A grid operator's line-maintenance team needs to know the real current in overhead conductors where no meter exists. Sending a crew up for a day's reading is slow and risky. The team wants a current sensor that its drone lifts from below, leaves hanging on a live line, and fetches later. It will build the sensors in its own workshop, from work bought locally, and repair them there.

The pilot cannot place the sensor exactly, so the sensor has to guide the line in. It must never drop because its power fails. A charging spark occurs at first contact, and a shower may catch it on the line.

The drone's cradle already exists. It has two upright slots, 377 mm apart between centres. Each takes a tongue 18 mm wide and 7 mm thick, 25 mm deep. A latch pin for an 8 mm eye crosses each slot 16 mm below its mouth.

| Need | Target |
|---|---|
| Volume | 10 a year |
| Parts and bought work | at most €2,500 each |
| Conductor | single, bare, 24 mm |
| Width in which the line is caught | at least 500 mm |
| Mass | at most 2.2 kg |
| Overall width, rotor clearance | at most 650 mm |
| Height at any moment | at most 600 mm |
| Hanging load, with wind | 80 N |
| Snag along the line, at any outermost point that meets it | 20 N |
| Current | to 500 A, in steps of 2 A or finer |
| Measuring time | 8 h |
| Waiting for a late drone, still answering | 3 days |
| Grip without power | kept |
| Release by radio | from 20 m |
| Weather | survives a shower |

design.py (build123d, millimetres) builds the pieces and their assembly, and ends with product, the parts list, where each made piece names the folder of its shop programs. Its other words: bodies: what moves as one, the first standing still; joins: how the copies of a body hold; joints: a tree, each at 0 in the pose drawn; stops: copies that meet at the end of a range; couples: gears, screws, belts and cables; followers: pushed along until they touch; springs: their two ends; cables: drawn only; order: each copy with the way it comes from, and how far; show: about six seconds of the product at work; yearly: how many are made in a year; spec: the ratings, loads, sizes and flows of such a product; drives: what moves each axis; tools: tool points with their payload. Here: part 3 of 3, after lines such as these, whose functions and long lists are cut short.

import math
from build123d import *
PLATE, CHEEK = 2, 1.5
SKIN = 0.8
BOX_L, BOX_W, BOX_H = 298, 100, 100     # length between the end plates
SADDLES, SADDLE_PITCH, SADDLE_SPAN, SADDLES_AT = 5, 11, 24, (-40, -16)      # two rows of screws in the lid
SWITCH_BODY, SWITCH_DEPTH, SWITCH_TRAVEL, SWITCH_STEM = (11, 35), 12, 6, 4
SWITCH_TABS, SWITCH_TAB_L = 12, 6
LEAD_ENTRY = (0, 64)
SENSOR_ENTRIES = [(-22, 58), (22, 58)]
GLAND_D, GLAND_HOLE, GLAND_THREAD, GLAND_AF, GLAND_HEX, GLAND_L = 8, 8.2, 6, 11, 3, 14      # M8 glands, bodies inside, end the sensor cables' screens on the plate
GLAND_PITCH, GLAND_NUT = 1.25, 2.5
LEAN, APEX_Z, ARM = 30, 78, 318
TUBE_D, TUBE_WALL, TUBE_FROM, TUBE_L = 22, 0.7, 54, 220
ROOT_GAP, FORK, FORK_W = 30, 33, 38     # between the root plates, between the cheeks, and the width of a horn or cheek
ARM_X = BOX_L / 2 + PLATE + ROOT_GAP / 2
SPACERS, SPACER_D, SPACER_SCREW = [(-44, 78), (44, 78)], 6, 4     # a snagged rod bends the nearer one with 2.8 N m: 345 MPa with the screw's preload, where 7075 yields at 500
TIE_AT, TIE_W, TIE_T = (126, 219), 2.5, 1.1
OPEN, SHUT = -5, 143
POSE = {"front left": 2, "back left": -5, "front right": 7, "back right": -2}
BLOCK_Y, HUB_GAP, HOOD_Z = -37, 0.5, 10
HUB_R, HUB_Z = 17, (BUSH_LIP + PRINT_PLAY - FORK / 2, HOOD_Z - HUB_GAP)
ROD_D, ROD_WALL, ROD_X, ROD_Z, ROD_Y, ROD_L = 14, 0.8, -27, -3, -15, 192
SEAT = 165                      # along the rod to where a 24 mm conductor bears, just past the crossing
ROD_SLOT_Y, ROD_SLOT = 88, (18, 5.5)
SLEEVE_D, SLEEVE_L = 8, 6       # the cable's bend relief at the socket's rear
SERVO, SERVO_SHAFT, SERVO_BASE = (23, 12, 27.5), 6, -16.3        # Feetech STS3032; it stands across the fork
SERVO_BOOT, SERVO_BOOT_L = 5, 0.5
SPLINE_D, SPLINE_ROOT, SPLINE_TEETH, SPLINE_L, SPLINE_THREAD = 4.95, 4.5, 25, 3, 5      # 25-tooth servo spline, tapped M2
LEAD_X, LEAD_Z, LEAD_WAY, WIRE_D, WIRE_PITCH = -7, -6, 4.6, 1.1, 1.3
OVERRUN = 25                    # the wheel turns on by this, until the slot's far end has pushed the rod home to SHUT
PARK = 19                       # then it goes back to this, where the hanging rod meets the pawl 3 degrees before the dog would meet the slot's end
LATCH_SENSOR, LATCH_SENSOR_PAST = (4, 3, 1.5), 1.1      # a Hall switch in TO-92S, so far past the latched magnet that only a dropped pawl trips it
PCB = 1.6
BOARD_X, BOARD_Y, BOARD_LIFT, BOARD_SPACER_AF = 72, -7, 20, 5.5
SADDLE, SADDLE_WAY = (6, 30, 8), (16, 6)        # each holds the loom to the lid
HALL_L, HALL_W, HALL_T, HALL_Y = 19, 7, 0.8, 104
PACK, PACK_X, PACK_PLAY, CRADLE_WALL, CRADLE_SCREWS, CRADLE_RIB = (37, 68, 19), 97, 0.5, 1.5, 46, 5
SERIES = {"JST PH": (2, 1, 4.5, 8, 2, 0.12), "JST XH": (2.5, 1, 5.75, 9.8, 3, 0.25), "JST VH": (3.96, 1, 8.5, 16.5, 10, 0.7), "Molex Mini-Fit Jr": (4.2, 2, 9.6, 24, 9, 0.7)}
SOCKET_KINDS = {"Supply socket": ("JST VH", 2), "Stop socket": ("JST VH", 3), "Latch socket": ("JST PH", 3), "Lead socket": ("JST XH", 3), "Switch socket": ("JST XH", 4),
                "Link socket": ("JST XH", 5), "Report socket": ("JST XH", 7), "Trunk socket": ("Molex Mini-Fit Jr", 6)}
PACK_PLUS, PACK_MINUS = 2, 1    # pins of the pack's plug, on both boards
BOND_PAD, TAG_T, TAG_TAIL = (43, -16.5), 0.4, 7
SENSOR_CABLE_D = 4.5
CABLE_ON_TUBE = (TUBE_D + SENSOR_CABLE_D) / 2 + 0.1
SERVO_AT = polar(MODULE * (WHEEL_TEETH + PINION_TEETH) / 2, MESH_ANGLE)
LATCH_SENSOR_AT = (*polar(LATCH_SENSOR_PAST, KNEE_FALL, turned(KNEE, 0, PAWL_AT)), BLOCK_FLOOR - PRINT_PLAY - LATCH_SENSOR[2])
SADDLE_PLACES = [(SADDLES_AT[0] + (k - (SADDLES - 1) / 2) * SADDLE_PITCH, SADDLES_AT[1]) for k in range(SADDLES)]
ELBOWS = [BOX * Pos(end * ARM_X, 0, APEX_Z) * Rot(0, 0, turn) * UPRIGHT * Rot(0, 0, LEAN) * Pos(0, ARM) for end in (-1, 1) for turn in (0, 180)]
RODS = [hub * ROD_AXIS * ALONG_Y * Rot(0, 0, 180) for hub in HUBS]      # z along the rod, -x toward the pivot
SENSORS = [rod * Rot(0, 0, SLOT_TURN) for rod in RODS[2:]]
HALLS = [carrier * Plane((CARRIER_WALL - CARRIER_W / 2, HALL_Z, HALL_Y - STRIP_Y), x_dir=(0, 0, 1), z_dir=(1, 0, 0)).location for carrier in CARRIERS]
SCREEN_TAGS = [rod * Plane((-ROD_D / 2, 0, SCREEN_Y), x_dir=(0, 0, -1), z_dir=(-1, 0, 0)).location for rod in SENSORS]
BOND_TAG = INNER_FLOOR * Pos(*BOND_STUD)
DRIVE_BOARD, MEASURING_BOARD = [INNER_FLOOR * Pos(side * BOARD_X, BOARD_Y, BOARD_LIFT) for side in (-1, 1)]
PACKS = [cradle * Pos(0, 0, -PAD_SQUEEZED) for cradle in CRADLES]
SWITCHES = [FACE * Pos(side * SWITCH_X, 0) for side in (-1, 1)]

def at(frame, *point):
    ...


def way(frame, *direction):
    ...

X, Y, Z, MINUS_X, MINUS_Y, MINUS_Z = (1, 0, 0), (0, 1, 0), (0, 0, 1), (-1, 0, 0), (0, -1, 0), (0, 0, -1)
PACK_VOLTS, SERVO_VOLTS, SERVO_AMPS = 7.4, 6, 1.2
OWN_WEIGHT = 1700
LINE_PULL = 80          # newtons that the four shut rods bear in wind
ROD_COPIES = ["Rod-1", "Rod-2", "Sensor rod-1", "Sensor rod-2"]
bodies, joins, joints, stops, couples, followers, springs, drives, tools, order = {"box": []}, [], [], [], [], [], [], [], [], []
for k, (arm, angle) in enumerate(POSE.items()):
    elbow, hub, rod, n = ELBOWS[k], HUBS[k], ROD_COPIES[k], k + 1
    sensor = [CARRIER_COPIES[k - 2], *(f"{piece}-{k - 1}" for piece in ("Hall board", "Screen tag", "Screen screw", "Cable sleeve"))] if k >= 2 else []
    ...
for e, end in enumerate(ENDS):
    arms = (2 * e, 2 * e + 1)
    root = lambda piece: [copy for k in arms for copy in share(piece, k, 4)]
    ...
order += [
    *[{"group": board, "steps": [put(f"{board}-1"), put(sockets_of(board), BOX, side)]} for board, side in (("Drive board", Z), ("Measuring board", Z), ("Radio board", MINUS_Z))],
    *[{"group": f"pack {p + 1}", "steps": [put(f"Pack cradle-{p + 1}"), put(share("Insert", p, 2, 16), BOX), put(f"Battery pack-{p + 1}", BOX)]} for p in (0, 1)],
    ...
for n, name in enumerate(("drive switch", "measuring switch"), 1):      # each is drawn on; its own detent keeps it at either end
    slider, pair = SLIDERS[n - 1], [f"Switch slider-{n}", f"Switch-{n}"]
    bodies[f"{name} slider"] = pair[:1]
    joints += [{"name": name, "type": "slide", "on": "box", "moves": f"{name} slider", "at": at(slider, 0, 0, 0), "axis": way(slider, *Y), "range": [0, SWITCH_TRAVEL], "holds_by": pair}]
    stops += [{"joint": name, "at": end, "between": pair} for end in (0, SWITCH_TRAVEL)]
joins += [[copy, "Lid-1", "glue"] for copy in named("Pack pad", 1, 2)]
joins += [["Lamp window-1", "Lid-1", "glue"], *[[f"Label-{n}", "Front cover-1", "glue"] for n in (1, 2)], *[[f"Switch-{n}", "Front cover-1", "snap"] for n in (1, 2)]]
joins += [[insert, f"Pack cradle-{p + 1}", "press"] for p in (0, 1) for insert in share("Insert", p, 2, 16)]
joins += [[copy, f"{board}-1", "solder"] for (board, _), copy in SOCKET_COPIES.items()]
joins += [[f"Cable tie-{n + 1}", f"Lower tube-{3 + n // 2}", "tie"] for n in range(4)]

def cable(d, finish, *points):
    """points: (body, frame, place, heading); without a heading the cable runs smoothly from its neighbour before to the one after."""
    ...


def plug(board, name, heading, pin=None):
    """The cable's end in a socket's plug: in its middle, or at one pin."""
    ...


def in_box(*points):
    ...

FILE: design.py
# Drive rail: left pack 7.4 V 5 A -> drive board J1 -> 5 A fuse -> reverse guard -> J7 and the left switch, which is the stop -> 6 V 5 A step-down -> J3 to J6 ->
#   four servos of 1.2 A at stall and 0.4 A at work. Each servo has its driver and encoder inside, and one three-core lead through its lower tube.
#   The step-down runs only while the controller holds its arming line high: a reset, a dead controller or a broken lead leaves the servos without power.
# Control rail: right pack 7.4 V -> measuring board J1 -> 0.5 A fuse -> reverse guard -> J6 and the right switch -> diode -> controller with its blue lamp ->
#   its 5 V 0.1 A -> J3 -> radio board.
# Reserve: left switch -> 0.5 A fuse -> drive board J8 -> measuring board J7 -> changeover transistor and diode -> control rail. It takes over by itself
#   when the right pack is flat or cut off.
# Sensor rail: control rail -> 5 V 0.15 A, on only at the controller's call -> amplifiers, J4 and J5 -> Hall boards, J7 -> drive board J8 -> J9 to J12 ->
#   four latch sensors. It reads to 550 A in steps of 1.6 A. A conductor that lies off its seat is nearer one Hall sensor and further from the other: the ratio of
#   the two readings gives its place, corrects the gain, and is reported. With this rail off the robot waits for its drone on about 15 mA, six days on the reserve alone.
# Measuring board J2 -> drive board J2: a one-wire serial line for each servo, which reports its angle and load, and their return.
# Measuring board J7 -> drive board J8: the sensor rail, the four latch signals, the arming line, and the reserve, on which the drive pack's voltage is read.
#   The radio reports both packs and all four latches; the drone lets go only when the four are down and the wheels parked.
# Both packs have the same plug, and stay in their cradles: an 8.4 V 1 A charger plugs into each board's charge socket, with the front cover off.
# Bond, at each of the four elbows: conductor -> the rod's bare strip -> bond pin -> closing spring -> adjuster -> spring post -> plain cheek -> clamps and tube -> shell.
#   The sensor cables' screens join their rods by a tag and end in the glands of the end plate; they touch neither plug nor board.
#   The circuit's ground meets the shell only at the floor's stud, so the charging spark has no way through it. Suppressors guard both ends of each sensor cable.
WALL, IN_SADDLES = BOX_L / 2 + PLATE / 2, BOX_H - SKIN - SADDLE_WAY[1] + WIRE_D / 2 + 0.5
through_saddles = lambda y: [(x, SADDLES_AT[1] + y, IN_SADDLES, *MINUS_X) for x in (SADDLE_PLACES[-1][0] + SADDLE[0], SADDLE_PLACES[0][0] - SADDLE[0] / 2)]
# For each arm: the sockets of its servo and its latch sensor, and the ways of both leads from the grommet
ARM_LEADS = [("J3", [(-136, -22, 52), (-128, -39, 32), (-110, -43, 24), (-92, -42, 36), (-97, -33, 50)], "J9", [(-130, -9, 63), (-117, -18, 54)]),
             ("J4", [(-124, 8, 66), (-108, 14, 56)], "J10", [(-130, 3, 66), (-116, 6, 55)]),
             ("J5", [(141, -12, 48), (136, -34, 36), (110, -43, 27), (70, -42, 33), (25, -43, 24), (-20, -42, 23), (-44, -43, 36), (-52, -36, 52)],
              "J11", [(110, -8, 66), (30, -10, 70), *through_saddles(-4), (-71, -20, 82, *MINUS_Z), (-88, -20, 66), (-109, -13, 55)]),
             ("J6", [(110, 6, 68), (60, 26, 58), (0, 30, 50), (-46, 26, 60)],
              "J12", [(110, 0, 71), (30, -2, 74), *through_saddles(4), (-71, -12, 82, *MINUS_Z), (-88, -8, 68), (-109, -3, 57)])]
# The cores of a lead as they lie side by side, each with its pin in the plug. The latch sensor's legs are supply, ground and output, from -x with its marked face to the pawl
SERVO_CORES, LATCH_CORES = ((1, "yellow"), (2, "orange"), (3, "brown")), ((2, "red"), (3, "black"), (1, "yellow"))
cables = []
for k, (servo_socket, to_servo_socket, latch_socket, to_latch_socket) in enumerate(ARM_LEADS):
    end, side, boot = (-1, 1)[k // 2], (-1, 1)[k % 2], SERVO_AT[0] - SERVO_SHAFT - SERVO_BOOT_L
    sensor_x, sensor_y, sensor_z = LATCH_SENSOR_AT[0], LATCH_SENSOR_AT[1] - LATCH_SENSOR[1] / 2, LATCH_SENSOR_AT[2] + LATCH_SENSOR[2] / 2
    down_tube = lambda x, z: [((x, y, z), MINUS_Y) for y in (-90, TUBE_FROM - ARM)]
    # The three cores of a lead lie side by side, d apart
    servo_lead = lambda d: [((boot, SERVO_AT[1], LEAD_Z + d), MINUS_X), ((boot - 4, SERVO_AT[1] - 4, LEAD_Z + d), MINUS_Y), ((LEAD_X - 2, BLOCK_Y, LEAD_Z + d), (1, -1, 0)),
                            ((-4, -47, LEAD_Z / 2 + d), MINUS_Y), *down_tube(d, -WIRE_PITCH)]
    latch_lead = lambda d: [((sensor_x + d, y, sensor_z), MINUS_Y) for y in (sensor_y, BLOCK_Y + 0.5)] + [((4 + d, -44, 5), (-0.3, -1, -0.5)), *down_tube(d, WIRE_PITCH)]
    for name, in_arm, inside, layer, cores in ((servo_socket, servo_lead, to_servo_socket, 1, SERVO_CORES), (latch_socket, latch_lead, to_latch_socket, 3, LATCH_CORES)):
        z = LEAD_ENTRY[1] + side * layer * WIRE_PITCH / 2
        onward = [(end * (ARM_X + side * layer), side * 6, z + 18, 0, -0.2 * side, -1), (end * (WALL + 3), 0, z, -end, 0, 0), (end * (WALL - 3), 0, z, -end, 0, 0), *inside]
        for d, (pin, colour) in zip((-WIRE_PITCH, 0, WIRE_PITCH), cores):
            cables += [cable(WIRE_D, f"{colour} plastic", *[("box", ELBOWS[k], *point) for point in in_arm(d)],
                             *in_box(*[(p[0], p[1] - side * d, *p[2:]) for p in onward]), plug("Drive", name, MINUS_Z, pin))]
SENSOR_LOOP = [(-24, -79), (-44, -73), (-78, -83), (-116, -90), (-145, -83), (-156, -58), (-135, -26), (-92, -17), (-46, -39)]
for k, name, side, reach in ((2, "J4", -1, 1), (3, "J5", 1, 0.85)):        # sensor cables: three cores in a braided screen; the plug goes on behind the gland
    y, z = SENSOR_ENTRIES[k - 2]
    rod = f"{list(POSE)[k]} rod"
    cables += [cable(SENSOR_CABLE_D, "#dedbd2 plastic", plug("Measuring", name, Z),
                     *in_box((128, y, z, *X), (WALL + 3, y, z, *X), (ARM_X + 3, side * 39, z + 2, 0, side, 0.25), (ARM_X + 3, side * 53, 76), (ARM_X + 3, side * 57, 95), (ARM_X, side * 65, 145)),
                     *[("box", ELBOWS[k], (-CABLE_ON_TUBE, d - ARM, 0), Y) for d in TIE_AT],
                     *[("box", ELBOWS[k], (x * reach if x < -50 else x, s, ROD_Z * n / len(SENSOR_LOOP))) for n, (x, s) in enumerate(SENSOR_LOOP)],
                     (rod, RODS[k], (0, 0, -HUB_R - SLEEVE_L), Z), (rod, RODS[k], (0, 0, 0), Z), (rod, SENSORS[k - 2], (-3, 0, ROD_SLOT_Y - 12), Z),
                     (rod, HALLS[k - 2], (-HALL_L / 4, 0, HALL_T + SENSOR_CABLE_D / 2 + 0.5), X)),
               # the screen's tail, from the jacket's end to the rod
               cable(WIRE_D, "steel", (rod, SCREEN_TAGS[k - 2], (2 * TAG_TAIL, 0, WIRE_D), MINUS_X), (rod, SCREEN_TAGS[k - 2], (TAG_TAIL - 2, 0, TAG_T + WIRE_D / 2), MINUS_X))]
cables += [cable(1.8, "green plastic", ("box", MEASURING_BOARD, (*BOND_PAD, PCB), Z), *in_box((123, -27, 37), (129, -34, 22), (123, -40, 5)), ("box", BOND_TAG, (TAG_TAIL - 2, 0, TAG_T + 0.9), MINUS_X))]
# The slack of a switch's upper and lower lead hangs between the boards, so that the cover can lie in front of the box with its switches plugged in
SWITCH_SLACK = [[(13, -17, 46), (9, -7, 26), (9, 12, 12), (11, 33, 18), (17, 31, 41)], [(16, -19, 37), (13, -8, 21), (13, 12, 9), (15, 36, 15), (19, 36, 36)]]
for p, (board, name, side, y, pins) in enumerate((("Drive", "J7", -1, -2, (1, 3)), ("Measuring", "J6", 1, 12, (4, 1)))):      # supplies and switches
    tab = lambda up, heading: ("box", SWITCHES[p], (0, up * SWITCH_TABS / 2, -SWITCH_DEPTH - SWITCH_TAB_L), heading)
    lead = lambda x: ("box", PACKS[p], (side * x, PACK[1] / 2, -PACK[2] / 2), Y)
    cables += [cable(1.8, "red plastic", lead(-3), *in_box((side * 88, 43, 80), (side * 64, 34, 70), (side * 45, 21, 62)), plug(board, "J1", MINUS_Z, PACK_PLUS)),
               cable(1.8, "black plastic", lead(3), *in_box((side * 95, 44, 76), (side * 68, 38, 64), (side * 49, 23, 58)), plug(board, "J1", MINUS_Z, PACK_MINUS)),
               cable(1.8, "red plastic", tab(1, MINUS_Z), *in_box(*[(side * x, *rest) for x, *rest in SWITCH_SLACK[0]], (side * 36, y + 6, 55)), plug(board, name, MINUS_Z, pins[0])),
               cable(1.8, "red plastic", tab(-1, MINUS_Z), *in_box(*[(side * x, *rest) for x, *rest in SWITCH_SLACK[1]], (side * 29, y + 2, 51)), plug(board, name, MINUS_Z, pins[1]))]
for pin, colour in enumerate(("red", "orange", "yellow", "white", "black"), 1):     # the servos' serial lines and their return
    cables += [cable(WIRE_D, f"{colour} plastic", plug("Measuring", "J2", Z, pin),
                     *in_box((28, -26 - pin, 62 + 2.5 * pin), (-10, -24 - pin, 64 + 2 * pin), (-50 - 7 * pin, -37, 74 - 2 * pin), (-58 - 6 * pin, -42, 60 - 3 * pin), (-50 - pin, -36, 56)), plug("Drive", "J2", MINUS_Z, 6 - pin))]
for pin, colour in enumerate(("red", "yellow", "red", "yellow", "brown", "white", "orange"), 1):     # sensor rail, latch signals, arming line and reserve
    cables += [cable(WIRE_D, f"{colour} plastic", plug("Measuring", "J7", Z, pin), *in_box((48, -12, 54 + 2 * pin), (0, -2 - pin, 42 + 3.5 * pin), (-62, -4 - 2 * pin, 50 + 2.5 * pin)),
                     plug("Drive", "J8", MINUS_Z, 8 - pin))]
for pin, colour in enumerate(("red", "white", "red", "orange", "black"), 1):     # radio: supply, two serial lines, lamp and return
    cables += [cable(WIRE_D, f"{colour} plastic", plug("Measuring", "J3", Z, pin), *in_box((54 + 3 * pin, -36, 54), (44 + 3 * pin, -24, 66)), plug("Radio", "J1", MINUS_Z, pin))]


def made(name, material, finish, **more):
    return name, {"folder": name.lower().replace(" ", "_"), "material": material, "finish": finish, **more}


def bought(name, article, **more):
    return name, {"bought": article, **more}


def tapped(d, pitch, start, end):
    return {"male": False, "d": d, "pitch": pitch, "from": list(start), "to": list(end)}


ALUMINIUM, HARD_ALUMINIUM, BLACK = "aluminium 6061-T6", "aluminium 7075-T6", "#1f2023 plastic"
ANODISED, DARK_STEEL = "black anodised", "blackened steel"
SERVO_NAME = "serial bus servo Feetech STS3032, 23 x 12 x 27.5, metal case and gears, 360 degree magnetic encoder, 6 V 1.2 A, 0.44 N m"       # it travels 315 degrees
SWITCH_NAME = "snap-in slide switch 14 x 40 with detent, 24 V 6 A"
wheels_at = lambda to: {f"{arm} elbow": to - angle for arm, angle in POSE.items()}

product = {
    "name": "Drone-placed power line current sensor",
    "yearly": 10,
    "pieces": dict([
        *[made(name, HARD_ALUMINIUM, ANODISED) for name in ("Floor", "Lid", "Back plate", "Window frame", "End plate", "Sensor end plate", "Root plate", "Plain cheek", "Gear cheek", "Wheel", "Latch disc")],
        *[made(name, ALUMINIUM, ANODISED) for name in ("Corner block", "Tube clamp", "Elbow clamp", "Lower tube", "Rod", "Sensor rod")],
        *[made(name, "PA12", BLACK) for name in ("Drive block", "Hub", "Tip", "Edge strip", "Sensor carrier", "Tube liner", "Docking tongue", "Pack cradle", "Loom saddle")],
        *[made(name, "FR4", "green plastic") for name in ("Drive board", "Measuring board", "Radio board", "Hall board")],
        made("Front cover", "ASA", BLACK),
        made("Pinion", "brass C360", "brass"), made("Spring post", HARD_ALUMINIUM, "aluminium"),
        made("Pawl", "stainless steel 304", "stainless steel"), made("Pawl pin", "stainless steel 420", "stainless steel"), made("Pivot pin", "stainless steel 303", "stainless steel"),
        made("Closing spring", "stainless spring steel 301", "stainless steel", flexible=True), made("Pawl spring", "stainless steel 304", "stainless steel"),
        made("Lamp window", "acrylic", "clear"), made("Label", "PET", "white plastic"), made("Pack pad", "foam", "black rubber"),
        *[bought(name, article, finish=DARK_STEEL) for name, article in (
            ("Panel screw", "ISO7380 M3x8"), ("Spacer screw", "ISO7380 M4x10"), ("Tongue bolt", "ISO7380 M3x12"), ("Clamp bolt", "ISO4762 M3x40"), ("Elbow nut", "ISO4032 M3"),
            ("Lock nut", "ISO10511 M3"), ("Insert screw", "ISO7380 M3x6"), ("Board screw", "ISO7380 M3x8"), ("Radio bolt", "ISO7380 M2.5x12"), ("Saddle screw", "TAPPING 2.2x6.5"),
            ("Leg screw", "ISO4026 M3x8"))],
        *[bought(name, article, finish="stainless steel") for name, article in (
            ("Pivot screw", "ISO7380 M4x8"), ("Block screw", "TAPPING 2.9x9.5"), ("Servo screw", "TAPPING 2.2x6.5"), ("Rod screw", "TAPPING 2.9x6.5"), ("Spring adjuster", "ISO4026 M3x20"),
            ("Disc screw", "ISO10642 M3x8"), ("Pinion screw", "ISO10642 M2x6"), ("Radio nut", "ISO4032 M2.5"), ("Dog pin", "ISO2338 3x6"), ("Tube dowel", "ISO2338 2x6"),
            ("Block dowel", "ISO2338 2.5x6"), ("Screen screw", "TAPPING 2.2x4.5"), ("Bond screw", "ISO7380 M3x8"), ("Bond nut", "ISO10511 M3"))],
        bought("Bond pin", "slotted spring pin 2 x 12 to ISO 8752", material="stainless spring steel 301", finish="stainless steel", grams=0.19),      # drawn as fitted, without its slot
        bought("Insert", "INSERT M3x4"), bought("Pawl magnet", "MAGNET 2x2"),
        bought("Latch sensor", "unipolar Hall switch A1102, TO-92S, 18 mT, 5 V 4 mA", material="PA6", finish="black plastic", grams=0.1),
        *[bought(name, f"tinned solder tag {size}", material="brass C260", finish="steel", grams=grams) for name, size, grams in (("Screen tag", "M2", 0.06), ("Bond tag", "M3", 0.1))],
        bought("Charge socket", "XT30 socket, upright, for circuit boards, 15 A", material="PA6", finish="yellow plastic", grams=1),
        bought("Cable sleeve", "rubber bend relief grommet, 4.5 cable in 11 hole", material="rubber EPDM", finish="#dedbd2 rubber", grams=0.6),
        bought("Root spacer", "round spacer 6 x 30, tapped M4", material=HARD_ALUMINIUM, finish=ANODISED, grams=1.5, threads=[tapped(SPACER_SCREW, 0.7, (0, 0, 0), (0, 0, ROOT_GAP))]),
        bought("Board spacer", "hexagon nylon spacer 5.5 x 20, tapped M3", material="PA6", finish="black plastic", grams=0.5, threads=[tapped(3, 0.5, (0, 0, 0), (0, 0, BOARD_LIFT))]),
        bought("Screen gland", "EMC cable gland M8 for screened cable of 3.5 to 5, nickel-plated", material="brass C360", finish="steel", grams=7,
               threads=[tapped(GLAND_D, GLAND_PITCH, (0, 0, 0), (0, 0, -GLAND_THREAD)) | {"male": True}]),
        bought("Gland nut", "EMC lock nut M8, nickel-plated", material="brass C360", finish="steel", grams=1.1, threads=[tapped(GLAND_D, GLAND_PITCH, (0, 0, 0), (0, 0, GLAND_NUT))]),
        bought("Radio spacer", "nylon spacer 4.5 x 2.7 x 5", material="PA6", finish="white plastic", grams=0.1),
        bought("Bush", "flanged polymer plain bearing 8 x 10 x 5.5", material="PA6", finish="dark grey plastic", grams=0.4),
        bought("Servo", SERVO_NAME, material=ALUMINIUM, finish="dark grey paint", grams=19),
        bought("Servo spline", SERVO_NAME, material="steel C45", finish="steel", grams=1, threads=[tapped(2, 0.4, (0, 0, SPLINE_L), (0, 0, SPLINE_L - SPLINE_THREAD))]),
        bought("Battery pack", "lithium-ion battery pack 2S 7.4 V 2.6 Ah 5 A, with protection and thermistor", finish="#1c2340 plastic", grams=98),
        bought("Switch", SWITCH_NAME, material="PA6", finish="black plastic", grams=6), bought("Switch slider", SWITCH_NAME, material="PA6", finish="#55564f plastic", grams=1),
        *[bought(name, f"{series} socket with keyed plug, {ways} ways, {SERIES[series][4]} A", material="PA6", finish="white plastic", grams=round(SERIES[series][5] * ways, 2))
          for name, (series, ways) in SOCKET_KINDS.items()],
        bought("Grommet", "slit rubber grommet 8 x 12 x 2", material="rubber EPDM", finish="black rubber", grams=0.6),
        bought("Cable tie", "cable tie 2.5 x 100", material="PA6", finish="black plastic", grams=0.3, flexible=True)]),
    "bodies": bodies,
    "joins": joins,
    "joints": joints,
    "stops": stops,
    "couples": couples,
    "followers": followers,
    "springs": springs,
    "drives": drives,
    "tools": tools,
    "cables": cables,
    "order": order,
    # The line lies centred in the bottom of the Vs while the rods shut and latch over it; only then does the drone sink, as an unlatched rod yields to the line
    "show": [{"move": wheels_at(SHUT), "seconds": 2.4}, {"move": wheels_at(SHUT + OVERRUN), "seconds": 0.4}, {"move": wheels_at(SHUT + PARK), "seconds": 0.2},
             {"light": True, "seconds": 1}, {"move": dict.fromkeys(wheels_at(SHUT), 0), "seconds": 2}],
    "spec": {"grams": OWN_WEIGHT, "volts": PACK_VOLTS, "run_hours": 8,
             "loads": [{"on": rod, "newtons": LINE_PULL / 4, "way": way(place, *X), "at": at(place, -ROD_D / 2, 0, SEAT)} for rod, place in zip(ROD_COPIES, RODS)]
             # An open rod that snags as the drone drifts along the line
             + [{"on": ROD_COPIES[k], "newtons": LINE_PULL / 4, "way": along, "at": at(RODS[k], 0, 0, ROD_Y + ROD_L)} for k, along in ((0, MINUS_X), (3, X))]},
}
